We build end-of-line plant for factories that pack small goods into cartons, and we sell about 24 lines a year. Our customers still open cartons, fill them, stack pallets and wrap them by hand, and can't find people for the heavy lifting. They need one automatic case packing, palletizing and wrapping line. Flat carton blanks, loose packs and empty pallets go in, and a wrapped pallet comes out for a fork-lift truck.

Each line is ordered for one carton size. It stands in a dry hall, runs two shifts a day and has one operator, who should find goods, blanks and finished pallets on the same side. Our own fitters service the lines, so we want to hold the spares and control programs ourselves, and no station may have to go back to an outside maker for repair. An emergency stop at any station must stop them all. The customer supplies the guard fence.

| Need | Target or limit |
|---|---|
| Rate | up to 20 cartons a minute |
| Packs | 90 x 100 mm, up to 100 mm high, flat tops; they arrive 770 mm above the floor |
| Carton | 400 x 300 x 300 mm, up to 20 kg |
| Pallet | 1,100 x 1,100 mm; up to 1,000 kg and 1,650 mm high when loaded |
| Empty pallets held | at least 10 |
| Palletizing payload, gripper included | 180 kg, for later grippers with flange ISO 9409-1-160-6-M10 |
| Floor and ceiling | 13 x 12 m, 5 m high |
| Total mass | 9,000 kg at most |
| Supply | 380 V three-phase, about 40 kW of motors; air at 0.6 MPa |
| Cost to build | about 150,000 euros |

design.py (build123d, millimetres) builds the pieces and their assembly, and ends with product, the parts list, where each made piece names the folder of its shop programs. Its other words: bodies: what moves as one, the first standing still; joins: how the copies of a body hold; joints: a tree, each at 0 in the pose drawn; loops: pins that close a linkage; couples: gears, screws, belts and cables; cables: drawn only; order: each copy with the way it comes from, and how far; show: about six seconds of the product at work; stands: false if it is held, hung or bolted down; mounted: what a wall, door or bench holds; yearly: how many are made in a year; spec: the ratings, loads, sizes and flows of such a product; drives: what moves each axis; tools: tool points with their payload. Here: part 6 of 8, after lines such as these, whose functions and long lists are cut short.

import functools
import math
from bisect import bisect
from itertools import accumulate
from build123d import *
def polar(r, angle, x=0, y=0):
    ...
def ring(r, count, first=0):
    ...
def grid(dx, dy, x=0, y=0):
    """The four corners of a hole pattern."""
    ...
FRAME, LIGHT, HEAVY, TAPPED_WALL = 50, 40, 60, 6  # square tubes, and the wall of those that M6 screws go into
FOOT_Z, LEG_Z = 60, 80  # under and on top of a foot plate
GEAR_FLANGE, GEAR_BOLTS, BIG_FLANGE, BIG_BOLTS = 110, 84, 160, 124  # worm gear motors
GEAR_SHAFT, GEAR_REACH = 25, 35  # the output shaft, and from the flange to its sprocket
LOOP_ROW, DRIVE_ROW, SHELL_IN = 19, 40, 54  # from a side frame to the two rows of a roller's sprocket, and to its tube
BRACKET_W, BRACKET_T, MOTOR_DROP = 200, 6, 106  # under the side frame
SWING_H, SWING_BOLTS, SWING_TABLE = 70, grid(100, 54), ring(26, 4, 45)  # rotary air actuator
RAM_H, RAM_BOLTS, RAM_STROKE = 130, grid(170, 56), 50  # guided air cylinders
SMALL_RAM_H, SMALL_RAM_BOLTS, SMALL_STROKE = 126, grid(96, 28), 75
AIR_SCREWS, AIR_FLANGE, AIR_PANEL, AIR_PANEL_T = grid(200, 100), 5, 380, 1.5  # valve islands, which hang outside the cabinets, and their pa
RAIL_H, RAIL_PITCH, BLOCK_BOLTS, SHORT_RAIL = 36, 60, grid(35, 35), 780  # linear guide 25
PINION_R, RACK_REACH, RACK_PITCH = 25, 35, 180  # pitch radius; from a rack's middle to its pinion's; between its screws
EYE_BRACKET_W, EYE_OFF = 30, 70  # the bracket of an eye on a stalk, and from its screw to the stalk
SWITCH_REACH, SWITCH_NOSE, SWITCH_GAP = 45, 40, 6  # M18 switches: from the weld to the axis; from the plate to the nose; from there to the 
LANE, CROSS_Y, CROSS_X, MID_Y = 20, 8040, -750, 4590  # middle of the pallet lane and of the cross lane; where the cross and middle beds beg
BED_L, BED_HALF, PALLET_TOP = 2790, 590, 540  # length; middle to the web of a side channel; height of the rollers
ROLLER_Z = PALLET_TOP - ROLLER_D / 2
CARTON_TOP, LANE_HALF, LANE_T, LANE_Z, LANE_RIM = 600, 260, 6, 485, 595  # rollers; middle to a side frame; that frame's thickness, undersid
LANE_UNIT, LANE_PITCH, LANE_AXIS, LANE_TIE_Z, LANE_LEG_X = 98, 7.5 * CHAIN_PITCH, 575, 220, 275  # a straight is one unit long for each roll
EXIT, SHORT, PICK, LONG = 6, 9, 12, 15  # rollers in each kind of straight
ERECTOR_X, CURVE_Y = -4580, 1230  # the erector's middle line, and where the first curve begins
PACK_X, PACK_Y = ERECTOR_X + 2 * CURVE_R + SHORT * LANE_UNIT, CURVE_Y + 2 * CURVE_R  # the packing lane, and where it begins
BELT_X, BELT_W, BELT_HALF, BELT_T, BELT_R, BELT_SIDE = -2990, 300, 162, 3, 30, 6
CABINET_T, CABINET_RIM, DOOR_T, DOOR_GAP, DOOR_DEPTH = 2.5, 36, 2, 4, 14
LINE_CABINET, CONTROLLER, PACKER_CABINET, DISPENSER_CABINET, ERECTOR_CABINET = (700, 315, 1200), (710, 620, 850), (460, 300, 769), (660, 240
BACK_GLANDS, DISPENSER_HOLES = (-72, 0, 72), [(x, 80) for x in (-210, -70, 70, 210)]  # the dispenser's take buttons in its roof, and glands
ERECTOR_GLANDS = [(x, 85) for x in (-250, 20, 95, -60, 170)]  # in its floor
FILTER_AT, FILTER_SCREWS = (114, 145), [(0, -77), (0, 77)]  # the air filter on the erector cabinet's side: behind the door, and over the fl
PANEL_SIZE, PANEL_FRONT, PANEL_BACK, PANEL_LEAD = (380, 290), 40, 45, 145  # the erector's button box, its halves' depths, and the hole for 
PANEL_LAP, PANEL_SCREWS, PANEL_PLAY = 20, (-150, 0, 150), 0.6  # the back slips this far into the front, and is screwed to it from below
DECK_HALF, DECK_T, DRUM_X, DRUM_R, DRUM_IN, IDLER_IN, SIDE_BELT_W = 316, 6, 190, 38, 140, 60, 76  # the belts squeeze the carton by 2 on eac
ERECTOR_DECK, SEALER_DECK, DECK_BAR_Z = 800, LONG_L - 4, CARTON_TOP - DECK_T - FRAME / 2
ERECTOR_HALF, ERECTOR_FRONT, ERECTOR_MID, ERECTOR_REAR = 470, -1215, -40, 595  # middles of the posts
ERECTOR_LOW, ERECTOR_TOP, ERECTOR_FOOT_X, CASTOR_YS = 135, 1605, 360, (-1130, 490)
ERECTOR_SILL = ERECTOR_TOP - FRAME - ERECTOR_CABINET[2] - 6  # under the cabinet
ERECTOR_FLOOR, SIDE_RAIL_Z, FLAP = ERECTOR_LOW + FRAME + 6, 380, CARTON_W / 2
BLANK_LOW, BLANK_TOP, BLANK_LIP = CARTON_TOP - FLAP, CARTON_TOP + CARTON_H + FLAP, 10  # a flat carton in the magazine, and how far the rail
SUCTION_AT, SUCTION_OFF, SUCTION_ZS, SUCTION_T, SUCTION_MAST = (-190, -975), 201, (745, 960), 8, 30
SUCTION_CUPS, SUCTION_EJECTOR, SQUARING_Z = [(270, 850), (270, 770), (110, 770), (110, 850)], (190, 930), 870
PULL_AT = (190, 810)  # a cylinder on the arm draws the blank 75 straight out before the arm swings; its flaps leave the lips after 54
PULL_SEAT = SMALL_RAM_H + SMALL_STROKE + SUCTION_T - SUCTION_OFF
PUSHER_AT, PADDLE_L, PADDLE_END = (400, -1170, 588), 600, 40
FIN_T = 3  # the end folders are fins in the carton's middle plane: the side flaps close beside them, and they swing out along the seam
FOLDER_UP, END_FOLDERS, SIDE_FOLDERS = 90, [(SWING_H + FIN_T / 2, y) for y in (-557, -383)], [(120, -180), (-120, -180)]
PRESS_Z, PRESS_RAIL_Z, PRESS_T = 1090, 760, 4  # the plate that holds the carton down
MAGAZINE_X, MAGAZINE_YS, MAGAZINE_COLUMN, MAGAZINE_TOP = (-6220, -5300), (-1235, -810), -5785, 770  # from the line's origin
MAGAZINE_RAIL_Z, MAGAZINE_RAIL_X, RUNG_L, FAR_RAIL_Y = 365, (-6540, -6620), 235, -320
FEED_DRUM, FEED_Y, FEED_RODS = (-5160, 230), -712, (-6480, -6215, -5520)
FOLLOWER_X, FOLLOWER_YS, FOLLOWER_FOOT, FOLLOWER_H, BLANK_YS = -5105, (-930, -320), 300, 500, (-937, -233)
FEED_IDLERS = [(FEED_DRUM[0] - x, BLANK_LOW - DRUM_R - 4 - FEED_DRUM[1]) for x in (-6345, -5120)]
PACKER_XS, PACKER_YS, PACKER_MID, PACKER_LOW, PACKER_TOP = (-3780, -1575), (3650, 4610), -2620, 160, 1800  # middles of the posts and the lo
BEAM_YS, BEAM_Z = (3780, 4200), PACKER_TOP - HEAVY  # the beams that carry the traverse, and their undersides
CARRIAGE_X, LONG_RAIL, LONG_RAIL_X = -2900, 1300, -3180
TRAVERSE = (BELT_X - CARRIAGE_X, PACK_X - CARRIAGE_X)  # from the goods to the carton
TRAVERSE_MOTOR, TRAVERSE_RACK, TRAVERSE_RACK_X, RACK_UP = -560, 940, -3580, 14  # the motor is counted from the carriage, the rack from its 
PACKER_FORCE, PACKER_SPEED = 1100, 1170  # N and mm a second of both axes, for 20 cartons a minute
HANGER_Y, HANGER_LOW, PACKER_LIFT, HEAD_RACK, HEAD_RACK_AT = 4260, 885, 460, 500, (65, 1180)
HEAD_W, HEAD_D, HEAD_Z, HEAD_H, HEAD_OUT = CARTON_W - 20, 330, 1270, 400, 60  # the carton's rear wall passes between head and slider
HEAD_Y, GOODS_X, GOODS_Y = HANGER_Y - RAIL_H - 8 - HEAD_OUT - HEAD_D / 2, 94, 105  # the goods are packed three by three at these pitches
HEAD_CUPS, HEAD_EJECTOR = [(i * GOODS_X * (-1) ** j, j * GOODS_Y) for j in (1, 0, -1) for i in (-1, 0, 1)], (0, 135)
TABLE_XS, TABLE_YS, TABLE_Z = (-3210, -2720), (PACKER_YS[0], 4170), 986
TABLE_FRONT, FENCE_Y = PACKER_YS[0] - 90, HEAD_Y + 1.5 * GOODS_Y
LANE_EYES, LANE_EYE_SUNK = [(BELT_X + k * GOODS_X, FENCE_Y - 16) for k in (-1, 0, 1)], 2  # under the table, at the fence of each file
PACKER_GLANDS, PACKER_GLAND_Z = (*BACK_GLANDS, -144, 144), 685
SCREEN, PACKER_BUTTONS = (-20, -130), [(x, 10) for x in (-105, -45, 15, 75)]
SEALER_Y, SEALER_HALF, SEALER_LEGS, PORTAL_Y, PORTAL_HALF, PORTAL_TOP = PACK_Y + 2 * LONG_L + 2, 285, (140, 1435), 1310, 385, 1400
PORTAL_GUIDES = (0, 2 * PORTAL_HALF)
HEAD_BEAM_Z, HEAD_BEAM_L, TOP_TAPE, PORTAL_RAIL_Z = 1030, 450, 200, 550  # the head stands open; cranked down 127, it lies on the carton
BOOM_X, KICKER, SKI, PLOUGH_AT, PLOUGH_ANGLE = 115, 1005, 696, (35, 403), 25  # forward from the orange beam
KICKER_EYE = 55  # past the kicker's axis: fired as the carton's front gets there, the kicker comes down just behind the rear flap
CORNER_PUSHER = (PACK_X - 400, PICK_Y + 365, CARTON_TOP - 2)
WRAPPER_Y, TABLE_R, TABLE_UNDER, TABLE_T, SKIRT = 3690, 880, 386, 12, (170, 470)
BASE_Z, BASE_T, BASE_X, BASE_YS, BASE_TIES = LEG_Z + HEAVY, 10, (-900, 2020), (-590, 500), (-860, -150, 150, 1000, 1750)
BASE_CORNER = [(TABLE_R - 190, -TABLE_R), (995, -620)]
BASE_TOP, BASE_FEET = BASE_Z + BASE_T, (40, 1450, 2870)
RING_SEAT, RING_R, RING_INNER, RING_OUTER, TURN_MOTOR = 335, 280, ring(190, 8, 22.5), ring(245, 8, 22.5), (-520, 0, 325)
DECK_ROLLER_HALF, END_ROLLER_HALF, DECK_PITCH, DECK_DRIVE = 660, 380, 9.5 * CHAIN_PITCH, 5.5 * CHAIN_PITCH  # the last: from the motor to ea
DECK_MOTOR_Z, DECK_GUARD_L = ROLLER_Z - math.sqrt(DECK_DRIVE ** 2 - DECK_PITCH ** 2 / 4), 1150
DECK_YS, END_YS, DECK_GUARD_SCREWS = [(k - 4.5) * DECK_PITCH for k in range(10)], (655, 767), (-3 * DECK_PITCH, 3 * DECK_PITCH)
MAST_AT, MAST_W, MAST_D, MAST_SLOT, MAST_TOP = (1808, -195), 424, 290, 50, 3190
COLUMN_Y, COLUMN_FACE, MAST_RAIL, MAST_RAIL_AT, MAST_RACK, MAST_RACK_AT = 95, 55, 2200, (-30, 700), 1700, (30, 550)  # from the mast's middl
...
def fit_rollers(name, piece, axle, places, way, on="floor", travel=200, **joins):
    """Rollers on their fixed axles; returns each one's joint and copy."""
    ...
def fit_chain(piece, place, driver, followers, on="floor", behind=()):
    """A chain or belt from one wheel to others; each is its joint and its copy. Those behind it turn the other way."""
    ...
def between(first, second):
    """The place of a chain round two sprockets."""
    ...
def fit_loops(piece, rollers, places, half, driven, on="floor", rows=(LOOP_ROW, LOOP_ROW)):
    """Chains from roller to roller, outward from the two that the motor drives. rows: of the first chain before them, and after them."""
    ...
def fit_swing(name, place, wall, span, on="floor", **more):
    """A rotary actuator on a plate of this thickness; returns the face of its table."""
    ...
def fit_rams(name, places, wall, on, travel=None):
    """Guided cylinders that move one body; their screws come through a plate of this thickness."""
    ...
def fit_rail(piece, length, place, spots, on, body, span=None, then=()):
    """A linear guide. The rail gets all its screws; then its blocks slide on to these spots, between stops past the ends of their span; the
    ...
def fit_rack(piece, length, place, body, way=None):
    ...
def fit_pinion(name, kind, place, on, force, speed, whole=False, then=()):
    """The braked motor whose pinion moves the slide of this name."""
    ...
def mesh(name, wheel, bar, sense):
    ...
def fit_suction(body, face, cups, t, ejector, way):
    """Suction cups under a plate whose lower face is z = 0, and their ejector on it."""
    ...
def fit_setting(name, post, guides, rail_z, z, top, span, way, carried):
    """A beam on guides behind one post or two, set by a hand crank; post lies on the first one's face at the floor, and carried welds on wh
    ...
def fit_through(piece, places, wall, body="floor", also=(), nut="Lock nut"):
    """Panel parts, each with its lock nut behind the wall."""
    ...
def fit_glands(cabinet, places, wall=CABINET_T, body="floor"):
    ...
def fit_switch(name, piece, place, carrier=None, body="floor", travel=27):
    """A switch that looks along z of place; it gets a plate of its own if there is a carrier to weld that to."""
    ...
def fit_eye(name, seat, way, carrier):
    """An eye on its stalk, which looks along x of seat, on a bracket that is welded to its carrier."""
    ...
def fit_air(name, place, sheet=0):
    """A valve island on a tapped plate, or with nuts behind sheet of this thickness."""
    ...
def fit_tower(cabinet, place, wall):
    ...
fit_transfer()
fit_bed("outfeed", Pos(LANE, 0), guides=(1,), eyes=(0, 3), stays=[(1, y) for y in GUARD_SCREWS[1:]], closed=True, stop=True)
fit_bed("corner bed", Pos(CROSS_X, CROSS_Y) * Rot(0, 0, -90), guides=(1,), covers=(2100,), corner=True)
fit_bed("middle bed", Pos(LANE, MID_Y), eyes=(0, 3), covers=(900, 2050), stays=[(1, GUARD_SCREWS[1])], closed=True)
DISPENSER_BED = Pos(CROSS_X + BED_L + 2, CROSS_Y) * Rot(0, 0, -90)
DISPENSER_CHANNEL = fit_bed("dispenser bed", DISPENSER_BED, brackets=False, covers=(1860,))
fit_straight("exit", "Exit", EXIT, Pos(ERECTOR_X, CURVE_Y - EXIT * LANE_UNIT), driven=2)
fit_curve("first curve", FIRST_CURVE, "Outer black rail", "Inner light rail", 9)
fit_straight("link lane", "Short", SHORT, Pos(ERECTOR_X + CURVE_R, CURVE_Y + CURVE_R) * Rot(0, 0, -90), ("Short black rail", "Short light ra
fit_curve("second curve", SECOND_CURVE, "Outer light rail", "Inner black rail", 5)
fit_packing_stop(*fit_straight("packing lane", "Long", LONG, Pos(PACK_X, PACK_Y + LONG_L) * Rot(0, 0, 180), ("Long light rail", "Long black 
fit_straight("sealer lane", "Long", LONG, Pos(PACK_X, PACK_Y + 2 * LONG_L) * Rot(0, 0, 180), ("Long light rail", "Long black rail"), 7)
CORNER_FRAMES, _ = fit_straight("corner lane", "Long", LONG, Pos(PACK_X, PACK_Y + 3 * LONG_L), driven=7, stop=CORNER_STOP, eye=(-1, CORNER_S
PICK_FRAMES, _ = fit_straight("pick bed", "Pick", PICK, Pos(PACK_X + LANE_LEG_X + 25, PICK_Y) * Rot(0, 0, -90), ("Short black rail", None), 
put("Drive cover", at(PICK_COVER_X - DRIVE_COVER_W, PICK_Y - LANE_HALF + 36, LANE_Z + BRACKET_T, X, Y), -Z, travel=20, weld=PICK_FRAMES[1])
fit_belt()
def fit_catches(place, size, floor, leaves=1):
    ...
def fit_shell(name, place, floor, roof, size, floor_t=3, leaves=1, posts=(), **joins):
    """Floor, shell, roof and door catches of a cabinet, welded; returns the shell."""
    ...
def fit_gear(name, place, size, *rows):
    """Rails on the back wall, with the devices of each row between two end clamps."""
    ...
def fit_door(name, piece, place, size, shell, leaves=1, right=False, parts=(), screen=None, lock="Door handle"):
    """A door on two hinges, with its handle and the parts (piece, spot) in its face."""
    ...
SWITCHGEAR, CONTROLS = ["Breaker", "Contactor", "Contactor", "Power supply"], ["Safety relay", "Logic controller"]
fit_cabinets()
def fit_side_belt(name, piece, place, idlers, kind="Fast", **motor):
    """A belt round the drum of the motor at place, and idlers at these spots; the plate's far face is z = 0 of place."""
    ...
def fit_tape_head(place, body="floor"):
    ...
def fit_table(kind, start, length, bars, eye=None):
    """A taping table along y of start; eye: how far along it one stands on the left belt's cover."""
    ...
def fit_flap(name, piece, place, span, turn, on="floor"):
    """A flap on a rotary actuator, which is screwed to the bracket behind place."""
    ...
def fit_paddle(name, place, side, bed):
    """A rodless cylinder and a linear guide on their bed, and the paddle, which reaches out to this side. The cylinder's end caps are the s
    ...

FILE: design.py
def fit_erector():
    here, inner, half = Pos(ERECTOR_X, 0), FRAME / 2 - ERECTOR_HALF, FRAME / 2
    rows, sides = (ERECTOR_FRONT, ERECTOR_MID, ERECTOR_REAR), (-1, 1)
    stubs = {y: [fit_leg("Erector stub", here * Pos(s * ERECTOR_FOOT_X, y)) for s in sides] for y in rows[::2]}
    low = [put("Erector cross bar", here * at(inner, y, ERECTOR_LOW + half, X), travel=100, weld=stubs[y]) for y in stubs]
    sills = put("Erector sill", [here * at(s * ERECTOR_HALF, ERECTOR_FRONT - half, ERECTOR_LOW + half, Y) for s in sides], travel=100, weld=low)
    low.append(put("Erector cross bar", here * at(inner, ERECTOR_MID, ERECTOR_LOW + half, X), travel=100, weld=sills))
    floor = put("Erector floor", here * Pos(0, 0, ERECTOR_LOW + FRAME), travel=100, weld=low)
    for s, sill in zip(sides, sills):
        put("Castor", [here * Pos(s * ERECTOR_HALF, y, ERECTOR_LOW) for y in CASTOR_YS], s * X, travel=100, weld=sill)
    posts = {(s, y): put("Erector rail post" if (s, y) == (-1, ERECTOR_MID) else "Erector post", here * Pos(s * ERECTOR_HALF, y, ERECTOR_LOW + FRAME), travel=100, weld=sill)
             for s, sill in zip(sides, sills) for y in rows}
    folders = [here * at(*p, ERECTOR_FLOOR + FOLDER_UP, *way) for spots, way in ((END_FOLDERS, (-X, Y)), (SIDE_FOLDERS, (-Y, -X))) for p in spots]
    put("Folder bracket", [place * Pos(0, 0, -8) for place in folders], travel=100, weld=floor)
    rails = [put("Erector side rail", here * at(s * ERECTOR_HALF, ERECTOR_FRONT + half, z, Y), s * X, travel=60, weld=[posts[s, y] for y in rows[:2]])
             for s, z in ((-1, BLANK_LOW + BLANK_LIP - half), (-1, BLANK_TOP - BLANK_LIP + half), (1, SIDE_RAIL_Z), (1, DECK_BAR_Z))]
    bed = put("Pusher bed", here * Pos(*PUSHER_AT) * Pos(0, 0, -8), -X, travel=20, weld=rails[3])
    tie = put("Short tie", here * at(FLAP + 2, ERECTOR_MID - half - LIGHT / 2, SQUARING_Z, X), -Y, travel=50, weld=posts[1, ERECTOR_MID])
    put("Lane tie", here * at(FLAP + 2 + LIGHT / 2, ERECTOR_MID - half - LIGHT, SQUARING_Z, -Y), travel=50, weld=tie)  # it squares the carton that the suction arm swings against it
    bars = [put("Erector cross bar", here * at(inner, y, DECK_BAR_Z, X), travel=100, weld=[posts[s, y] for s in sides]) for y in rows[1:]]
    fit_table("Erector", here * Pos(0, CURVE_Y - EXIT * LANE_UNIT - 4 - ERECTOR_DECK), ERECTOR_DECK, bars)
    front = [posts[s, ERECTOR_FRONT] for s in sides]
    put("Erector front panel", here * at(0, ERECTOR_FRONT - half, (ERECTOR_SILL + ERECTOR_LOW + FRAME) / 2, Y, X), -Y, travel=60, weld=front)
    put("Feed guard", here * at(-ERECTOR_HALF - half, ERECTOR_FRONT - 15, ERECTOR_LOW + FRAME, -Y, X), -X, travel=60, weld=front[0])
    cabinet = here * Pos(0, ERECTOR_FRONT - half, ERECTOR_SILL + 3)
    shell = fit_shell("Erector cabinet", cabinet, "Erector cabinet floor", "Erector cabinet roof", ERECTOR_CABINET, leaves=2, posts=front, weld=front)
    tops = [put(piece, here * at(s * ERECTOR_HALF, ERECTOR_FRONT - half, ERECTOR_TOP - half, Y), travel=100, weld=[posts[s, y] for y in rows])
            for s, piece in zip(sides, ("Erector screw sill", "Erector sill"))]
    put("Erector cross bar", [here * at(inner, y, ERECTOR_TOP - half, X) for y in rows], travel=100, weld=tops)
    panel = here * at(-ERECTOR_HALF - half, ERECTOR_REAR - half - 190, ERECTOR_TOP - FRAME - 145, X, Y)
    put("Erector panel", panel, -X, travel=60, weld=[tops[0], posts[-1, ERECTOR_REAR]])
    for piece, x in zip(("Green button", "Red button", "Stop button"), PANEL_BUTTONS):
        fit_through(piece, [panel * Pos(x, 0) * FLIP], 2)
    PANEL_PARTS["erector panel"] = [panel * Pos(x, 0, 45) for x in (*PANEL_BUTTONS, PANEL_LEAD)]
    put("Erector panel back", panel * Pos(0, -PANEL_PLAY / 2, PANEL_FRONT + PANEL_BACK) * FLIP, X, travel=70)
    screws("Screw M3x6", panel * at(0, -PANEL_SIZE[1] / 2, PANEL_FRONT - PANEL_LAP / 2, -Y), [(x, 0) for x in PANEL_SCREWS])

    # pusher, flap folders and suction arm
    fit_paddle("erector pusher", here * Pos(*PUSHER_AT), -1, bed)
    for name, place, span in zip(("rear flap", "front flap"), folders, ((-90, 0), (0, 90))):
        table = fit_swing(name, place, 8, span)
        put("End folder", table * Rot(0, 0, 180), [axis_of(table) * 4, Z * 240], name)
        screws("Screw M8x16", table * Pos(0, 0, FIN_T), SWING_TABLE, name)
    for name, place, span in zip(("right flap", "left flap"), folders[2:], ((-90, 0), (0, 90))):
        fit_flap(name, "Flap folder", place, span, -90)
    arm, pivot = "suction arm", here * Pos(*SUCTION_AT)
    table = fit_swing(arm, pivot * Pos(0, 0, ERECTOR_FLOOR), 6, (-90, 0), after={"blank pull": -SMALL_STROKE})
    first = len(ORDER)
    mast = put("Suction mast", table * Pos(0, 0, 8), body=arm, weld=put("Suction hub", table, body=arm))
    back, face, pull = pivot * at(PULL_SEAT, 0, 0, X, Y), pivot * at(-SUCTION_OFF, 0, 0, X, Y), "blank pull"
    boom = put("Short tie", pivot * at(0, -LIGHT / 2, PULL_AT[1] + FOLDER_UP + LIGHT / 2, Y), body=arm, weld=mast)
    put("Folder bracket", back * Pos(*PULL_AT), X, arm, weld=boom)
    group(arm, first, [Z * 20, Y * 80, Z * 1400])
    screws("Screw M8x16", table * Pos(0, 0, 8), SWING_TABLE, arm)
    ram = back * Pos(*PULL_AT) * FLIP
    parts = step([copy("Small ram case", ram, arm), copy("Small ram plate", ram * Pos(0, 0, SMALL_STROKE), pull)], -X, 20)
    screws("Screw M8x20", ram * Pos(0, 0, -SUCTION_T) * FLIP, SWING_BOLTS, arm)
    drive(joint(pull, "slide", arm, ram, (-SMALL_STROKE, 0)), parts, 400, 480, 300)
    TERMINALS[pull] = (arm, ram * at(-60, 0, 20, -X))
    put("Suction plate", face, -X, pull, 20)
    screws("Screw M8x20", face * Pos(*PULL_AT) * FLIP, SMALL_RAM_BOLTS, pull)
    fit_suction(pull, face, SUCTION_CUPS, SUCTION_T, SUCTION_EJECTOR, X)

    fit_setting("press plate", here * Pos(-ERECTOR_HALF, ERECTOR_MID + half), [0], PRESS_RAIL_Z, PRESS_Z, ERECTOR_TOP, (-150, 250), [Y * 10, X * 80, Y * 1000],
                lambda beam: put("Press plate", here * at(-220, 0, PRESS_Z - PRESS_T, X, Y), -Z, "press plate", weld=beam))

    air = here * at(-ERECTOR_HALF - half, ERECTOR_REAR - half - AIR_PANEL / 2, ERECTOR_LOW + FRAME + AIR_PANEL / 2, -X, -Y)
    put("Packer air panel", air * FLIP, -X, travel=40, weld=[posts[-1, ERECTOR_REAR], sills[0]])
    fit_air("erector", air, AIR_PANEL_T)

    # cabinet
    fit_glands("erector", [cabinet * Pos(*p, -3) * FLIP for p in ERECTOR_GLANDS], 3)
    fit_tower("erector", cabinet * Pos(*ERECTOR_TOWER, ERECTOR_CABINET[2] + 3), 3)
    vent = cabinet * at(ERECTOR_CABINET[0] / 2, *FILTER_AT, X, Y)
    put("Air filter", vent, X, travel=20)
    screws("Screw M5x12", vent * Pos(0, 0, 4), FILTER_SCREWS)
    put("Nut M5", [vent * Pos(*p, -CABINET_T) * FLIP for p in FILTER_SCREWS], -X, travel=90)
    fit_gear("erector", cabinet, ERECTOR_CABINET, ["Inverter"] * 3, [*SWITCHGEAR, *CONTROLS])
    for name, right in (("erector left door", False), ("erector right door", True)):
        fit_door(name, "Erector door", cabinet, ERECTOR_CABINET, shell, 2, right)
    return rails[:2]


def fit_magazine(lips):
    """Blanks stand on the feed belt and the far rail, which is welded to the erector's lower lip."""
    (x0, _), (front, rear), z, rod_z = MAGAZINE_X, MAGAZINE_YS, LEG_Z + HEAVY / 2, MAGAZINE_RAIL_Z + 30
    sills = [fit_on_feet("Magazine sill", at(x0, y, z, X), [Pos(x0 + x, y) for x in MAGAZINE_FEET]) for y in MAGAZINE_YS]
    put("Lane leg", [at(x0 + x, front + HEAVY / 2, z, Y) for x in (130, 720)], travel=100, weld=sills)
    column = put("Magazine column", Pos(MAGAZINE_COLUMN, front, LEG_Z + HEAVY), travel=100, weld=sills[0])
    put("Magazine cap", at(MAGAZINE_COLUMN, front, MAGAZINE_TOP + 2, -Z), travel=100, weld=column)
    posts = put("Short tie", [Pos(x0 + x, rear - HEAVY / 2 - LIGHT / 2, LEG_Z + 5) for x in (330, 620)], travel=100, weld=sills[1])
    rail = put("Light beam", at(MAGAZINE_RAIL_X[0], front + 60, MAGAZINE_RAIL_Z, X), Y, travel=50, weld=column)
    rungs = put("Magazine rung", [at(x0 + x, front + 80, MAGAZINE_RAIL_Z, Y) for x in (-280, 480)], travel=100, weld=rail)
    dark = put("Dark beam", at(MAGAZINE_RAIL_X[1], front + 100 + RUNG_L, MAGAZINE_RAIL_Z, X), travel=100, weld=[*rungs, *posts])
    rods = put("Feed rod", [at(x, front + 80 + RUNG_L, rod_z, Y) for x in FEED_RODS], travel=50, weld=dark)
    feed = at(FEED_DRUM[0], FEED_Y, FEED_DRUM[1], Y, -X)
    put("Feed plate", feed, Y, travel=450, weld=rods)
    put("Middle tie", at(FEED_RODS[1] - 40, FEED_Y + 20 + SIDE_BELT_W / 2, rod_z + 30, X), travel=50, weld=rods[1:])  # the belt slides on it
    mouth = ERECTOR_X - ERECTOR_HALF - FRAME / 2
    far = put("Long tie", at(mouth, FAR_RAIL_Y, rod_z + 30, -X), travel=50, weld=[*rods, lips[0]])
    band = fit_side_belt("blank feed", "Feed belt", feed, FEED_IDLERS, "Slow")
    put("Blank guide", [at(mouth, BLANK_YS[0], BLANK_LOW - 20, Z, -X), at(mouth, BLANK_YS[1], BLANK_TOP + 20, -Z, -X)], -X, travel=100, weld=lips)
    first = len(ORDER)
    follower = put("Blank follower", at(FOLLOWER_X, FOLLOWER_YS[1], BLANK_LOW, -Y, X), rests=band)
    put("Follower shoe", at(FOLLOWER_X - 0.75 * FOLLOWER_FOOT, FAR_RAIL_Y, BLANK_LOW - 5, X, Y), -Z, weld=follower, rests=far)
    group("follower", first, Z, 100)


fit_magazine(fit_erector())

def fit_packer():
    (x0, x1), (y0, y1), half = PACKER_XS, PACKER_YS, HEAVY / 2
    posts = {(x, y): fit_leg("Packer post", Pos(x, y)) for x in PACKER_XS for y in PACKER_YS}
    lows = [put("Packer low rail", at(x0 + half, y, PACKER_LOW, X), [-Y * 70, -X * 2400], weld=[posts[x, y] for x in PACKER_XS]) for y in PACKER_YS]
    inner = put("Packer low rail", at(x0 + half, TABLE_YS[1], PACKER_LOW, X), -X, travel=2400)
    ends = [put("Packer end rail", at(x, y0 + half, PACKER_LOW, Y), s * X, travel=100, weld=[inner, *(posts[x, y] for y in PACKER_YS)]) for s, x in zip((-1, 1), PACKER_XS)]
    sill = PACKER_LOW + half
    mids = [put("Packer mid post", Pos(PACKER_MID, y, sill), travel=100, weld=low) for y, low in zip(PACKER_YS, lows)]
    put("Packer door post", Pos(x1, 4250, sill), travel=100, weld=ends[1])
    put("Packer air panel", at(PACKER_MID + half + 30, y1 + 130, 820, -X, Y), X, travel=20, weld=mids[1])
    cabinets = [Pos(x0 + half + PACKER_CABINET[0] / 2, y0 - half, sill + 3 + k * (PACKER_CABINET[2] + 6)) for k in range(2)]
    shells = [fit_shell("Packer cabinet", place, "Packer cabinet end", "Packer cabinet end", PACKER_CABINET, posts=[posts[x0, y0]], weld=[posts[x0, y0], *under])
              for place, under in zip(cabinets, (lows[:1], []))]
    right = x0 + half + PACKER_CABINET[0]
    put("Packer trim", Pos(right - 19, y0 - half - 1.5, BEAM_Z - 465), -Y, travel=20, weld=shells[1])
    put("Packer apron", at((right + PACKER_MID - half) / 2, y0 - half - 1, sill + 240, Y, X), -Y, travel=20, weld=[mids[0], shells[0]])
    put("Packer apron", at(PACKER_MID + half, y0 + half + APRON_W / 2, 620, -X, Y), X, travel=20, weld=mids[0])
    air = at(PACKER_MID - 170, y1 + half, 1120, Y, -X)
    put("Packer air panel", air, Y, travel=20, weld=mids[1])
    fit_air("packer", air * Pos(0, 0, AIR_PANEL_T), AIR_PANEL_T)
    bearers = [put("Sealer bearer", at(x, TABLE_FRONT + 20, TABLE_Z - 6 - FRAME / 2, Y), travel=100,
                   weld=[put("Long spine", Pos(x, y, sill), travel=100, weld=low) for y, low in zip(TABLE_YS, (lows[0], inner))]) for x in TABLE_XS]
    first = len(ORDER)
    table = put("Grouping table", Pos(0, TABLE_FRONT, TABLE_Z - 6), weld=bearers)
    eyes = [Pos(*p, TABLE_Z - LANE_EYE_SUNK - SWITCH_NOSE) * Rot(0, 0, 90) for p in LANE_EYES]
    for (x, y), eye in zip(LANE_EYES, eyes):
        put("Switch plate", eye, Y, travel=20, weld=put("Erector stub", at(x, y - SWITCH_REACH - LIGHT / 2, TABLE_Z - 6, -Z), -Z, travel=20, weld=table))
    group("grouping table", first, Z, 100)
    fence = put("Packer trim", at(BELT_X - 230, FENCE_Y + 1.5, TABLE_Z + 15, X, Z), travel=100, weld=table)
    put("Lane divider", [at(BELT_X + k * GOODS_X - 1.5, 0, TABLE_Z, X, Y) for k in (-1.5, -0.5, 0.5, 1.5)], travel=100, weld=[table, fence])
    # the goods cross the table nose to tail, so a file is full once its eye, set to 50, is covered; when all three are, the belt stops and the head picks
    for k, eye in enumerate(eyes, 1):
        fit_switch(f"file {k}", "Barrel eye", eye, travel=70)
    tops = [put("Packer top rail", at(x0 - half, y, BEAM_Z + half, X), travel=100, weld=[*(posts[x, y] for x in PACKER_XS), mid]) for y, mid in zip(PACKER_YS, mids)]
    ends = put("Packer end rail", [at(x, y0 + half, BEAM_Z + half, Y) for x in PACKER_XS], travel=100, weld=tops)
    put("Packer beam", [at(x0 + half, y, BEAM_Z + half, X) for y in BEAM_YS], travel=100, weld=ends)

    # traverse
    body, motor = "traverse", at(CARRIAGE_X + TRAVERSE_MOTOR, RACK_FACE - 42, TRAVERSE_PINION_Z, Y, -X)
    spots = [CARRIAGE_X + x - LONG_RAIL_X for x in (-90, 90)]
    faces = [face for y in BEAM_YS for face in fit_rail("Long rail", LONG_RAIL, at(LONG_RAIL_X, y, BEAM_Z, -Z, Y), spots, "floor", body, TRAVERSE)]
    back = at(CARRIAGE_X, HANGER_Y + BRACKET_T, 0, -Y, X)
    carriage = put("Packer carriage", Pos(CARRIAGE_X, 0, CARRIAGE_Z), -Z, body, 100)
    # a tube stiffens the carriage out to the motor, so that the pinion stays in its rack
    rib = put("Erector cross bar", at(CARRIAGE_X + TRAVERSE_MOTOR - 130, motor.position.Y - FRAME / 2, CARRIAGE_Z + 10 + FRAME / 2, X), Z, body, 200, weld=carriage)
    upright = put("Traverse motor plate", motor, Z, body, 200, weld=[carriage, rib])
    put("Lane leg", at(TOW_X + LIGHT / 2, BEAM_YS[0] + DRAG_D / 2, TRAVERSE_PINION_Z + MOTOR_PLATE_TOP + LIGHT / 2, Y), Z, body, 100, weld=upright)  # the towing arm: the drag chain's end link is clamped to it
    hanger = put("Packer hanger", back, Y, body, 100, weld=carriage)
    put("Long spine", at(CARRIAGE_X - 50, HANGER_Y + BRACKET_T + LIGHT / 2, CARRIAGE_Z, -Z), Y, body, 100, weld=[carriage, hanger])  # it stiffens the hanger
    for face in faces:
        screws("Screw M6x20", face * Pos(0, 0, 10), BLOCK_BOLTS, body)
    joint(body, "slide", "floor", at(CARRIAGE_X, BEAM_YS[0], CARRIAGE_Z, X), TRAVERSE)
    wheel = fit_pinion(body, "Geared servo", motor, body, PACKER_FORCE, PACKER_SPEED, True, then=[X * 50, Z * 200])
    bar = fit_rack("Traverse rack", TRAVERSE_RACK, at(TRAVERSE_RACK_X, RACK_FACE, TRAVERSE_PINION_Z - RACK_REACH, -Y, -Z), "floor", X * 250)
    mesh(body, wheel, bar, -1)

    # lift and head
    lift, front = "packer lift", back * Pos(0, 0, BRACKET_T)
    wheel = fit_pinion(lift, "Geared servo", back * Pos(*HEAD_PINION), body, PACKER_FORCE, PACKER_SPEED)
    faces = fit_rail("Short rail", SHORT_RAIL, front * Pos(0, HANGER_RAIL), [z - HANGER_RAIL for z in HEAD_BLOCKS], body, lift, (-PACKER_LIFT, 0))
    first, head = len(ORDER), Pos(CARRIAGE_X, HEAD_Y, HEAD_Z)
    floor = put("Head plate", head, body=lift)
    shroud = put("Head shroud", head * Pos(0, 0, 8), body=lift, weld=floor)
    roof = put("Head plate", head * Pos(0, HEAD_OUT, HEAD_H - 12), body=lift, weld=shroud)
    put("Head slider", front * Pos(0, 0, RAIL_H), Y, lift, weld=roof)
    bar = fit_rack("Head rack", HEAD_RACK, front * Pos(*HEAD_RACK_AT, RAIL_H) * Rot(0, 180, 0), lift)
    group("packer head", first, [-Y * 30, X * 600])
    for face in faces:
        screws("Screw M6x16", face * Pos(0, 0, 8), BLOCK_BOLTS, lift)
    fit_suction(lift, head, HEAD_CUPS, 8, HEAD_EJECTOR, Z)
    joint(lift, "slide", body, head, (-PACKER_LIFT, 0), after={body: TRAVERSE[1]})
    mesh(lift, wheel, bar, -1)

    # cabinets
    gear = {"packer low": (["Inverter"] * 4, [*SWITCHGEAR, "Inverter", "Inverter"]),
            "packer top": (["Servo drive", "Servo drive"], ["Breaker", *CONTROLS])}
    for place, (name, rows) in zip(cabinets, gear.items()):
        fit_glands(name, [place * at(x, PACKER_CABINET[1], PACKER_GLAND_Z, Y) for x in PACKER_GLANDS])
        fit_gear(name, place, PACKER_CABINET, *rows)
    fit_door("packer low door", "Packer low door", cabinets[0], PACKER_CABINET, shells[0])
    buttons = list(zip(("Green button", "Red button", "Green button", "Red button", "Stop button"), [*PACKER_BUTTONS, (-20, 140)]))
    fit_door("packer screen door", "Packer screen door", cabinets[1], PACKER_CABINET, shells[1], parts=buttons, screen=SCREEN)


def fit_sealer():
    here, half, sides = Pos(PACK_X, SEALER_Y), FRAME / 2, (-1, 1)
    legs = {(s, y): fit_leg("Sealer leg", here * Pos(s * SEALER_HALF, y)) for s in sides for y in SEALER_LEGS}
    rails = [put("Erector post", here * at(s * (SEALER_HALF - FRAME), SEALER_LEGS[1] + half, 205, -Y), travel=100, weld=[legs[s, y] for y in SEALER_LEGS]) for s in sides]
    bars = [put("Sealer bearer", here * at(-SEALER_HALF - half, y, DECK_BAR_Z, X), travel=100, weld=[legs[s, y] for s in sides]) for y in SEALER_LEGS]
    fit_table("Sealer", here, SEALER_DECK, bars, PORTAL_Y + RAIL_H - HEAVY / 2 - KICKER + KICKER_EYE)
    sill = put("Erector cross bar", here * at(-ERECTOR_W / 2, PORTAL_Y, 155, X), X, travel=900, weld=rails)
    posts = put("Portal post", [here * Pos(s * PORTAL_HALF, PORTAL_Y, 180) for s in sides], travel=100, weld=sill)
    tie = put("Short tie", here * at(PORTAL_HALF + HEAVY / 2, PORTAL_Y + (HEAVY + LIGHT) / 2, PORTAL_TOP - LIGHT / 2, -X, -Y), travel=100, weld=posts[1])
    put("Switch plate", here * at(150, PORTAL_Y + HEAVY / 2 - SWITCH_REACH, PORTAL_TOP - LIGHT / 2, -X, -Y), -Y, travel=20, weld=tie)  # the kicker's hose hangs in it
    post, body = here * Pos(-PORTAL_HALF, PORTAL_Y + HEAVY / 2), "sealer head"
    put("Crank arm", post * at(0, 0, PORTAL_TOP - HEAVY / 2, Y), travel=100, weld=posts[0])
    start = here * Pos(0, PORTAL_Y + RAIL_H - HEAVY / 2, HEAD_BEAM_Z)
    kicker = start * at(BOOM_X - 5, -KICKER, 170 + LIGHT + FOLDER_UP, -X, Y)

    def carried(angle):
        beam = put("Portal beam", start * at(HEAVY / 2 + 10 - PORTAL_HALF, HEAVY / 2, 85, X), -Y, body, weld=angle)
        head = put("Sealer head", start * at(up=-Y, along=X), -Y, body, weld=beam)
        for s in sides:
            way = Vector(*polar(1, s * PLOUGH_ANGLE - 90))
            put("Plough", start * at(s * PLOUGH_AT[0], -PLOUGH_AT[1], DECK_T, way.cross(Z), way) * Pos(0, 0, -3), body=body, weld=head)
        boom = put("Light beam", start * at(BOOM_X, HEAVY, 170 + LIGHT / 2, -Y), body=body, weld=beam)
        put("Flap ski", start * at(0, -SKI, 0, -Y, X), -Z, body, weld=boom)
        put("Folder bracket", kicker * Pos(0, 0, -8), body=body, weld=boom)

    fit_setting(body, post, PORTAL_GUIDES, PORTAL_RAIL_Z, HEAD_BEAM_Z + 20, PORTAL_TOP, (-210, 40), [Y * 60, -Z * 60, Y * 1300], carried)
    fit_tape_head(start * Pos(0, -TOP_TAPE, DECK_T), body)
    fit_flap("kicker", "Kicker", kicker, (-90, 0), 180, body)


def fit_corner(frames):
    """The pusher's stand is tied to the corner lane by a tube under each side frame"""
    place, stand, sides = Pos(*CORNER_PUSHER) * Rot(0, 0, -90), Pos(PACK_X, CORNER_PUSHER[1]), (-1, 1)
    ties = [put("Lane tie", stand * at(s * LANE_LEG_X, -LIGHT / 2, LANE_Z - LIGHT / 2, -Y), Y, travel=600, weld=frame) for s, frame in zip(sides, frames)]
    legs = [fit_leg("Lane tie", stand * Pos(s * LANE_LEG_X, 0)) for s in sides]
    JOINS.extend([leg, tie, "weld"] for leg, tie in zip(legs, ties))
    put("Lane tie", stand * at(LIGHT / 2 - LANE_LEG_X, 0, LANE_TIE_Z, X), travel=400, weld=legs)
    fit_paddle("corner pusher", place, 1, put("Pusher bed", place * Rot(0, 180, 0), travel=100, weld=legs))


fit_packer()
fit_sealer()
fit_corner(CORNER_FRAMES)


DRAG_ENDS = []  # the brackets of the film carriage's drag chain


def fit_wrapper():
    here, half = Pos(LANE, WRAPPER_Y), HEAVY / 2
    sills = [fit_on_feet("Wrapper sill", here * at(BASE_X[0], y, LEG_Z + half, X), [here * Pos(BASE_X[0] + x, y) for x in BASE_FEET]) for y in BASE_YS]
    ties = put("Wrapper tie", [here * at(x, BASE_YS[0] + half, LEG_Z + half, Y) for x in BASE_TIES], travel=100, weld=sills)
    floors = [put("Wrapper floor", here * Pos(0, 0, z) * turn, travel=100, weld=[sill, *ties[:4]]) for sill, z, turn in zip(sills, (BASE_Z, BASE_TOP), (Rot(), FLIP))]
    apron = put("Wrapper apron", here * Pos(0, 0, BASE_Z), travel=100, weld=[*sills, *ties[3:]])
    a, b = (Vector(*p) for p in BASE_CORNER)
    put("Short tie", here * at(a.X, a.Y, BASE_Z - LIGHT / 2, b - a, Z.cross(b - a)) * Pos(LIGHT / 2, 0, 12), -Y, travel=50, weld=floors[0])

    # turntable
    seat, turning = here * Pos(0, 0, RING_SEAT), "turntable"
    put("Ring seat", seat * Pos(0, 0, -15), travel=100, weld=put("Ring pedestal", here * Pos(0, 0, BASE_TOP), travel=100, weld=floors))
    put("Motor bridge", here * at(TURN_MOTOR[0], 65, 0, -Y, X), travel=100, weld=floors)
    sprocket, motor = fit_motor("turntable motor", "Slow", here * at(*TURN_MOTOR, Z, Y), BRACKET_T, wheel="Turntable sprocket", drives=False, then=[Y * 400])
    _, outer = step([copy("Slewing inner ring", seat), copy("Slewing outer ring", seat, turning)], Z, 100)
    screws("Screw M12x35", seat * Pos(0, 0, 21), RING_INNER, travel=55)
    step([copy("Slip ring case", seat), copy("Slip ring rotor", seat, turning)], Z, 150)
    screws("Screw M5x12", seat * Pos(0, 0, 4), ring(34, 2), travel=60)
    drive(joint(turning, "hinge", "floor", seat), motor, 330, 660, 72, True)  # the motor's brake stops the loaded table, and locks it in line with the beds
    fit_chain("Turntable chain", here * Pos(0, 0, TURN_MOTOR[2] + GEAR_REACH), (turning, outer), [("turntable motor", sprocket)])
    home = here * Rot(0, 0, HOME_ANGLE)
    fit_switch("table home", "Proximity switch", home * at(TABLE_FLAG_R - LIGHT / 2 - SWITCH_GAP - SWITCH_NOSE, 0, BASE_TOP + SWITCH_REACH, X, Z), floors[0])
    first = len(ORDER)
    halves = [put("Table half", here * Pos(0, 0, TABLE_UNDER), body=turning)]
    halves.append(put("Table half", here * Pos(0, 0, TABLE_UNDER) * Rot(0, 0, 180), body=turning, weld=halves[0]))
    frames = put("Table frame", [here * at(x, 0, 0, X, Y) for x in (-DECK_ROLLER_HALF - BRACKET_T, DECK_ROLLER_HALF)], body=turning, weld=halves)
    ends = [put("Table end frame", [here * Rot(0, 0, 180 * k) * at(x, 0, 0, X, Y) for x in (-END_ROLLER_HALF - BRACKET_T, END_ROLLER_HALF)], body=turning, weld=halves[k]) for k in range(2)]
    deck_motor = here * at(-DECK_ROLLER_HALF - BRACKET_T, 0, DECK_MOTOR_Z, X, Y)
    sprocket, _ = fit_motor("table rollers", "Slow", deck_motor, BRACKET_T, turning, "Double sprocket")
    for s in (-1, 1):
        fit_glands("table", [here * at(s * (DECK_ROLLER_HALF + BRACKET_T), *DECK_HOLE, s * X)], BRACKET_T, turning)
    skirts = [put("Table skirt", here * Rot(0, 0, 90 * k), body=turning, weld=halves[k // 2]) for k in range(4)]
    for turn, skirt in ((0, skirts[3]), (CUT_ANGLE, skirts[0])):
        put("Erector stub", home * Rot(0, 0, turn) * Pos(TABLE_FLAG_R, 0, SKIRT[0] - 10), -Z, turning, 60, weld=skirt)  # the switch's flags
    group("table", first, Z, 400)
    screws("Screw M12x35", here * Pos(0, 0, TABLE_UNDER + TABLE_T), RING_OUTER, turning)
    places, middle = [here * at(0, y, ROLLER_Z, X) for y in DECK_YS], len(DECK_YS) // 2
    rollers = fit_rollers("table roller", "Deck roller", "Deck axle", places, Z, turning, rests=frames)
    for k, row in ((middle - 1, LOOP_ROW), (middle, DRIVE_ROW)):
        fit_chain("Deck drive chain", between(deck_motor * Pos(0, 0, BRACKET_T + row), places[k] * Pos(0, 0, row - DECK_ROLLER_HALF)), ("table rollers", sprocket), [rollers[k]], turning)
    fit_loops("Deck chain", rollers, places, DECK_ROLLER_HALF, middle - 1, turning, (DRIVE_ROW, LOOP_ROW))
    for k, name in enumerate(("rear", "front")):
        turned_round = here * Rot(0, 0, 180 * k)
        fit_rollers(name + " table roller", "End roller", "End axle", [turned_round * at(0, y, ROLLER_Z, X) for y in END_YS], Z, turning, rests=ends[k])
        put("Table guard", turned_round * at(-DECK_ROLLER_HALF - BRACKET_T, DECK_GUARD_L / 2, 0, -Y, X), body=turning, travel=200)
        screws("Screw M6x10", turned_round * at(-DECK_ROLLER_HALF - BRACKET_T - 2, 0, ROLLER_Z, -X, Y), [(y, 0) for y in DECK_GUARD_SCREWS], turning)

    # The table turns clockwise. At its second flag the film lies across the pad; there the jaw closes on it, and the wire cuts it off the load
    seat, jaw = here * at(JAW_SEAT, JAW_Y, JAW_Z, X, Y), "film cutter"
    bracket = put("Jaw bracket", seat * Pos(0, 0, -8), body=turning, travel=100, weld=halves)
    clamp = put("Film clamp", here * at(JAW_SEAT + CLAMP_W / 2, CLAMP_YS[0], CLAMP_Z + CLAMP_H / 2, Y, X), body=turning, travel=100, weld=bracket)
    put("Clamp pad", here * Pos(CLAMP_X, JAW_Y, CLAMP_Z + CLAMP_H), body=turning, travel=100, glue=clamp)
    table = fit_swing(jaw, seat, 8, (0, 90), turning)
    put("Cutter arm", table, X, jaw, 100)
    screws("Screw M8x20", table * Pos(0, 0, JAW_T), SWING_TABLE, jaw)
    put("Film cutter", table, -X, jaw, 20)
    screws("Screw M6x20", table * Pos(0, 0, JAW_T), [(0, y) for y in CUTTER_SCREWS], jaw)
    # mast, and the film carriage on its column
    mast, lift = here * Pos(*MAST_AT), "film carriage"
    column = put("Mast column", mast * Pos(0, COLUMN_Y, BASE_TOP + 20), travel=100, weld=put("Mast end", mast * Pos(0, 0, BASE_TOP), travel=100, weld=apron))
    put("Mast end", mast * Pos(0, 0, MAST_TOP - 20), travel=100, weld=column)
    face = mast * at(0, COLUMN_FACE, 0, -Y, X)
    blocks = fit_rail("Mast rail", MAST_RAIL, face * Pos(*MAST_RAIL_AT), [z - MAST_RAIL_AT[1] for z in FILM_BLOCKS], "floor", lift, (0, FILM_LIFT))
    bar = fit_rack("Mast rack", MAST_RACK, face * Pos(*MAST_RACK_AT), "floor")
    DRAG_ENDS[:] = mast * at(-50 - FOLDER_UP, COLUMN_Y + DRAG_END_AT[2], DRAG_Z + FILM_LIFT / 2, -Y, -Z), mast * at(-6 - FOLDER_UP, DRAG_Y - DRAG_END_AT[2], DRAG_Z, Y, Z)
    put("Folder bracket", DRAG_ENDS[0], -X, travel=20, weld=column)
    for name, z in (("carriage low", FILM_FLAG_Z), ("carriage high", FILM_FLAG_Z + FILM_LIFT)):
        fit_switch(name, "Proximity switch", mast * at(-50 - SWITCH_REACH, COLUMN_FACE - RAIL_H + SWITCH_GAP + SWITCH_NOSE, z, -Y, -X), column)
    first = len(ORDER)
    tongue = put("Film tongue", mast * at(-6, 0, 0, X, Y), -Y, lift, weld=put("Film slider", face * Pos(0, 0, RAIL_H), body=lift))
    wheel = fit_pinion(lift, "Slow", face * Pos(MAST_PINION_X, FILM_MOTOR_Z, RAIL_H + BRACKET_T) * Rot(0, 0, -90) * FLIP, lift, 3400, 120)
    back = put("Film back plate", mast * at(0, FILM_BACK, 0, -Y, X), -Y, lift, weld=tongue)
    put("Film foot plate", mast * Pos(0, 0, FILM_LOW - 10), -Z, lift, weld=back)
    put("Film top plate", mast * Pos(0, 0, FILM_TOP), Z, lift, weld=back)
    put("Folder bracket", DRAG_ENDS[1], -X, lift, weld=tongue)
    group(lift, first, -Y, 300)
    for block in blocks:
        screws("Screw M6x16", block * Pos(0, 0, BRACKET_T), BLOCK_BOLTS, lift)
    joint(lift, "slide", "floor", mast, (0, FILM_LIFT))
    mesh(lift, wheel, bar, -1)
    for s in (-1, 1):
        put("Mast shell", mast * at(s * MAST_W / 2, 0, BASE_TOP, Z, s * Y), s * X, travel=250)
        screws("Screw M8x20", mast * at(s * MAST_W / 2, 0, 0, s * X, Y), [(y, s * z) for y in MAST_SCREWS for z in (BASE_TOP + 10, MAST_TOP - 10)])
    top = mast * Pos(0, 0, FILM_TOP + 12)
    sprocket, _ = fit_motor("stretch motor", "Fast", top * Pos(*STRETCH_MOTOR) * FLIP, 12, lift)
    fit_switch("load top", "Barrel eye", mast * at(-190, FILM_BACK - 8 - SWITCH_REACH, LOAD_EYE_Z, -X, -Y), back, lift)
    first, middle = len(ORDER), mast * Pos(0, 0, FILM_LOW + FILM_HALF)
    floor = put("Gear floor", mast * Pos(0, 0, GEAR_FLOOR_Z), body=lift)
    put("Film gate bar", [mast * Pos(x, y, FILM_LOW) * Rot(0, 0, turn) for x, y, turn in GATE_BARS], -Z, lift, 100, weld=floor)
    (slow,), (fast,) = (fit_rollers(kind.lower() + " roller", kind + " roller", "Film axle", [middle * Pos(*spot) * FLIP], Z, lift, 800)
                        for kind, spot in zip(("Slow film", "Fast film"), STRETCH_ROLLERS))
    COUPLES.append({"follows": slow[0], "drive": fast[0], "ratio": -STRETCH_GEARS[1] / STRETCH_GEARS[0], "between": [slow[1], fast[1]], "unit": True})
    pivot = middle * Pos(*DANCER) * Rot(0, 0, -90)  # the dancer stores film for the pallet's corners, and its angle sets the stretch motor's speed
    step([copy("Dancer pivot", pivot, lift), copy("Dancer arm", pivot, "dancer"), copy("Dancer roller", pivot * Pos(DANCER_ARM, 0), "dancer roller")], -Z, 800)
    group("film gate", first, -Y, 400)
    joint("dancer", "hinge", lift, pivot, (-DANCER_SWING, DANCER_SWING), holds_by="load")
    joint("dancer roller", "hinge", "dancer", pivot * Pos(DANCER_ARM, 0))
    screws("Screw M8x25", top, FILM_SCREWS, lift)
    screws("Screw M8x25", mast * Pos(0, 0, FILM_LOW - 10) * FLIP, [(x, -y) for x, y in FILM_SCREWS], lift)
    fit_chain("Bed chain", between(*(top * Pos(*p, -GEAR_REACH) for p in (STRETCH_MOTOR, STRETCH_ROLLERS[1]))), ("stretch motor", sprocket), [fast], lift)
    put("Film spindle", mast * Pos(*SPINDLE, FILM_TOP) * FLIP, -Z, lift, 80)
    put("Film hood", mast * Pos(0, HOOD_MID, HOOD_TOP) * FLIP, body=lift, travel=220)
    for s in (-1, 1):
        screws("Screw M5x12", mast * at(s * (HOOD[1] + 2.1), HOOD_MID, FILM_TOP + 6, s * X), [(0, 0)], lift)

    # the post beside the table
    post = put("Cutter post", here * Pos(*CUTTER_POST, BASE_TOP), travel=100, weld=apron)
    put("Cutter gusset", here * at(CUTTER_POST[0], CUTTER_POST[1] - half, BASE_TOP, -Y, X), -Y, travel=50, weld=[post, apron])
    bar = put("Sealer leg", here * at(*CUTTER_AT, CUTTER_Z, X), -Y, travel=50, weld=post)
    hood = put("Cutter bracket", here * Pos(CUTTER_AT[0] - 6, CUTTER_AT[1], CUTTER_Z - 65), -X, travel=20, weld=bar)
    fit_switch("overhang", "Barrel eye", here * at(CUTTER_AT[0] - 64, CUTTER_AT[1] + 70 - SWITCH_REACH, CUTTER_Z, -X, -Y), hood)

    # the eye that stops the pallet on the table's middle
    eye = here * Pos(*PALLET_EYE, PALLET_EYE_Z - 8) * Rot(0, 0, 180)
    post = put("Sealer leg", here * Pos(PALLET_EYE[0], PALLET_EYE[1] + (EYE_BRACKET_W + FRAME) / 2, BASE_TOP), travel=100, weld=apron)
    fit_eye("wrapper", eye * Pos(EYE_OFF, 0), -Y, post)

def fit_dispenser(bed_side):
    here, lift, sides = Pos(DISPENSER_X, DISPENSER_Y), "dispenser lift", (-1, 1)
    posts = []
    for s, piece in zip(sides, ("Dispenser near post", "Dispenser far post")):
        place = here * Pos(0, s * DISPENSER_HALF) * Rot(0, 0, 90 + 90 * s)
        MOUNTED.append(put("Pedestal foot", place * Pos(0, 80) * Rot(0, 0, 90), travel=100))
        posts.append(put(piece, place * Pos(0, 0, POST_LOW), travel=100, weld=MOUNTED[-1]))
        put("Post web", place * at(0, DISPENSER_D, 0, -Y, X), -s * Y, travel=20, weld=[posts[-1], MOUNTED[-1]])
    fit_air("dispenser", here * at(0, DISPENSER_HALF, DISPENSER_AIR_Z, Y, -X))
    for name, height in zip(("lift low", "lift middle", "lift high"), sorted((0, *DISPENSER_LIFT))):
        fit_switch(name, "Proximity switch", here * at(SLIDE_X - SWITCH_GAP - SWITCH_NOSE, DISPENSER_HALF + SWITCH_REACH, LIFT_FLAG_Z + height, X, Y), posts[1])
    fit_switch("stack", "Barrel eye", DISPENSER_BED * at(BED_HALF - SWITCH_REACH, BED_L / 2 + STACK_EYE, ROLLER_Z - SWITCH_NOSE, Z, -X), bed_side)
    blocks = [face for s in sides for face in fit_rail("Short rail", SHORT_RAIL, here * at(DISPENSER_W / 2, s * LIFT_RAIL_Y, LIFT_RAIL_Z, X, Y), [z - LIFT_RAIL_Z for z in LIFT_BLOCKS], "floor", lift, DISPENSER_LIFT)]

    # The cross shaft turns a pinion at each post, with a bearing beside each; the motor and a third bearing hold its ends straight. It is lowered in with all that it
    # carries, and the bearings' screws are tightened once it runs true with the motor
    motor, turning, first = here * at(0, -DISPENSER_HALF, LIFT_SHAFT_Z, Y, -Z), lift + " motor", len(ORDER)
    shaft = put("Cross shaft", motor * Pos(0, 0, SHAFT_START), body=turning)
    pinions, web = [], DISPENSER_HALF - DISPENSER_D + BRACKET_T
    for s in sides:
        middle = motor * Pos(0, 0, DISPENSER_HALF + s * PINION_Y)
        inner, outer = (middle * Pos(0, 0, z) for z in (9, -21)[::-s])
        put("Shaft collar", inner, s * Y, turning, 200, clamp=shaft)
        pinions.append(put("Pinion", middle * Pos(0, 0, -32), s * Y, turning, 200))
        put("Shaft collar", outer, s * Y, turning, 200, clamp=shaft)
    seats = [(here * at(0, y, LIFT_SHAFT_Z, face * Y), s * Y) for y, face, s in ((-web, -1, -1), (web, 1, 1), (DISPENSER_HALF - BRACKET_T, -1, 1))]
    for seat, way in seats:
        step([copy("Flange bearing", seat), copy("Flange bearing ring", seat, turning)], way, 120)
    coupling = put("Coupling", motor, -Y, turning, 40, clamp=shaft)
    group("cross shaft", first, Z, 350)
    _, parts = fit_motor(turning, "Big", motor, BRACKET_T, wheel=coupling, drives=False)
    for seat, _ in seats:
        screws("Screw M8x16", seat * Pos(0, 0, -BRACKET_T) * FLIP, grid(GEAR_BOLTS, GEAR_BOLTS))

    first = len(ORDER)
    beam = put("Lift beam", at(STACK_X - LIFT_BEAM / 2, DISPENSER_Y - FORK_LUG, FORK_Z, Y), body=lift)
    lugs = [at(0, DISPENSER_Y + s * FORK_LUG, FORK_Z, -s * Y, X) for s in sides]
    for s in sides:
        slide = put("Lift slide", here * at(SLIDE_X + 5 - 5 * s, 0, 0, s * X, s * Y), -X, lift, weld=beam)
        put("Lift bar", here * at(0, s * (LIFT_BAR_Y - 5) + 5, 0, -Y, X), -X, lift, weld=slide)
        put("Fork lug", at(STACK_X - LIFT_BEAM, DISPENSER_Y + s * (FORK_LUG + LUG_W / 2), FORK_Z, X, s * Z), s * Y, lift, weld=[beam, slide])
    guides = put("Stack guide", [Pos(STACK_X - LIGHT / 2, DISPENSER_Y + s * STACK_GUIDE[0], FORK_Z + LIFT_BEAM / 2) for s in sides], Z, lift, weld=beam)
    put("Stack tie", at(STACK_X - LIGHT / 2, DISPENSER_Y - STACK_GUIDE[0] + LIGHT / 2, STACK_TIE_Z, Y), X, lift, weld=guides)
    racks = [fit_rack("Head rack", HEAD_RACK, here * at(RACK_REACH, s * LIFT_BAR_Y, RACK_Z + HEAD_RACK * (s > 0), s * Y, X), lift) for s in sides]
    group(lift, first, X, 300)
    for face in blocks:
        screws("Screw M6x20", face * Pos(0, 0, 10), BLOCK_BOLTS, lift)
    joint(lift, "slide", "floor", here, DISPENSER_LIFT)
    mesh(lift, pinions[0], racks[0], -1)
    drive(lift, parts, 9200, 18400, 120, True)
    put("Dispenser cap", here * at(0, DISPENSER_HALF, DISPENSER_TOP, -Y, X), travel=100, weld=posts)

    for s, name, lug in zip(sides, ("near fork", "far fork"), lugs):
        fit_rams(name, [lug * Pos(x, 0) for x in FINGER_XS], LUG_T, lift, LUG_W + 30)
        first, inner = len(ORDER), DISPENSER_Y + s * (FORK_LUG - RAM_H)
        arm = put("Fork arm", at(FORK_X[0], inner, FORK_Z, X, s * Z), body=name)
        put("Fork finger", [at(x + s * FINGER_W / 2, inner - s * 40, 0, -s * X, -s * Y) for x in FINGER_XS], -s * Y, name, weld=arm)
        group(name, first, -s * Y, 100)
        screws("Screw M10x30", lug * Pos(0, 0, RAM_H + 6), [(x + a, b) for x in FINGER_XS for a, b in RAM_BOLTS], name, 120)

    # fences and cabinet
    for s, post in zip(sides, posts):
        y = DISPENSER_Y + s * (DISPENSER_HALF + HEAVY / 2)
        MOUNTED.append(put("Bed foot", Pos(FENCE_END + HEAVY / 2, y), travel=100))
        end = put("Packer end rail", Pos(FENCE_END + HEAVY / 2, y, 10), travel=100, weld=MOUNTED[-1])
        tie = put("Packer post", at(FENCE_END - FENCE_L, y, FENCE_TIE_Z, X), s * Y, travel=100, weld=[post, end])
        rail = put("Fence rail", at(FENCE_END - FENCE_L, y - s * 10, FENCE_Z, X), s * Y, travel=100, weld=[post, end])
        if s < 0:
            cabinet = Pos(DISPENSER_CABINET_AT[0], y - HEAVY / 2 - DISPENSER_CABINET[1], DISPENSER_CABINET_AT[1])
            floor = put("Dispenser cabinet floor", cabinet * Pos(0, 0, -3), -Y, travel=100)
            shell = put("Dispenser cabinet", cabinet, -Y, travel=100, weld=[floor, tie])
            put("Dispenser cabinet end", cabinet * Pos(0, 0, DISPENSER_CABINET[2]), travel=20, weld=shell)
    fit_catches(cabinet, DISPENSER_CABINET, floor)
    fit_glands("dispenser", [cabinet * Pos(*p, -3) * FLIP for p in DISPENSER_HOLES], 3)
    buttons = PANEL_PARTS["dispenser buttons"] = [cabinet * Pos(*p, DISPENSER_CABINET[2] + 3) for p in DISPENSER_HOLES]
    for piece, place in zip(("Green button", "Green button", "Red button", "Stop button"), buttons):
        fit_through(piece, [place], 3)
    fit_gear("dispenser", cabinet, DISPENSER_CABINET, ["Inverter", "Inverter"], [*SWITCHGEAR, *CONTROLS])
    fit_door("dispenser door", "Dispenser door", cabinet, DISPENSER_CABINET, shell, lock="Door lock")


fit_wrapper()
fit_dispenser(DISPENSER_CHANNEL)


def fit_pedestal():
    z = 20 + PEDESTAL_LEG
    legs = {}
    for y in (PEDESTAL_FRONT, PEDESTAL_REAR):
        for side in (-1, 1):
            here = Pos(ARM_X + side * PEDESTAL_HALF, y) * Rot(0, 0, 90 - 90 * side)
            MOUNTED.append(put("Pedestal foot", here, travel=100))
            legs[side, y] = put("Pedestal leg", here * Pos(0, 0, 20), weld=MOUNTED[-1])
            put("Pedestal gusset", here * at(PEDESTAL_TUBE / 2, 6, 20, -Y, X), weld=[MOUNTED[-1], legs[side, y]])
        put("Pedestal tie", [at(ARM_X - PEDESTAL_HALF + PEDESTAL_TUBE / 2, y, h, X) for h in (260, 800)], Y if y > ARM_Y else -Y, travel=200, weld=[legs[-1, y], legs[1, y]])
    beams = [put("Pedestal beam", at(ARM_X + side * PEDESTAL_HALF, PEDESTAL_FRONT - PEDESTAL_TUBE / 2, z + PEDESTAL_TUBE / 2, Y),
                 weld=[legs[side, PEDESTAL_FRONT], legs[side, PEDESTAL_REAR]]) for side in (-1, 1)]
    put("Pedestal tie", [at(ARM_X - PEDESTAL_HALF + PEDESTAL_TUBE / 2, y, z + PEDESTAL_TUBE - 60, X) for y in (PEDESTAL_FRONT, ARM_Y + 450, PEDESTAL_REAR)], weld=beams)
    put("Pedestal top", Pos(ARM_X, ARM_Y, PEDESTAL_TOP - PEDESTAL_PLATE), weld=beams)


def fit_servo(axis, place, on, gear, against, ratio, rated, speed, small=False):
    """A servo on the reducer of an axis; its rotor turns the reducer's input gear."""
    name, rotor = "Wrist servo " if small else "Servo ", axis + " rotor"
    parts = {part: copy(name + part, place, on) for part in ("housing", "stator", "bearing", "brake", "resolver", "cap")}
    parts["rotor"] = copy(name + "rotor", place, rotor, press=gear)  # keyed, and drawn home by a screw in the gear
    ways = {"waist": [Z * 62, Plane(place).y_dir * 50, Z * 55, Plane(place).x_dir * -400], "flange": [Z * 102, Plane(place).x_dir * 400]}
    step(parts.values(), ways.get(axis, axis_of(place)), 100)
    bolts = WRIST_SERVO_BOLTS if small else SERVO_BOLTS
    screws("Screw M8x25" if small else "Screw M12x35", place * Pos(0, 0, 16 if small else 20), grid(bolts, bolts), on, 90 if small else SERVO_L + 25)
    joint(rotor, "hinge", on, place)
    COUPLES.append({"follows": rotor, "drive": axis, "ratio": ratio, "between": [gear, against], "unit": True})
    drive(axis, [parts["stator"], parts["rotor"]], rated, 2.5 * rated, speed, True)


def fit_bearing(kind, place, eye, eye_body, pin, pin_body, clipped=False):
    """A bearing, from +z of place, pressed into its eye and onto its pin; a circlip may hold its outer ring against the eye's shoulder. Returns the inner ring."""
    joins = {"press": pin} if pin else {}
    _, inner = step([copy(kind + " outer ring", place, eye_body, press=eye), copy(kind + " inner ring", place, pin_body, **joins)], axis_of(place), 60)
    if clipped:
        put(kind + " circlip", place * Pos(0, 0, {"Link": LINK_BEARING, "Rod": ROD_BEARING}[kind][2] / 2), axis_of(place), eye_body, 30, snap=eye)
    return inner


def fit_end(face, body, small=False):
    """The washer and screw that hold a pivot together."""
    put("Rod washer" if small else "Pivot washer", face, axis_of(face), body, 20)
    screws("Screw M10x30" if small else "Screw M12x35", face * Pos(0, 0, 6 if small else 8), [(0, 0)], body)


def fit_cover(face, body):
    """The ring and screws that keep an eye on its bearing."""
    put("Bearing cover", face, axis_of(face), body, 20)
    screws("Screw M6x16", face * Pos(0, 0, BEARING_COVER_T), BEARING_COVER_SCREWS, body)


LINKS = {}  # where the arm's links lie, for its harness
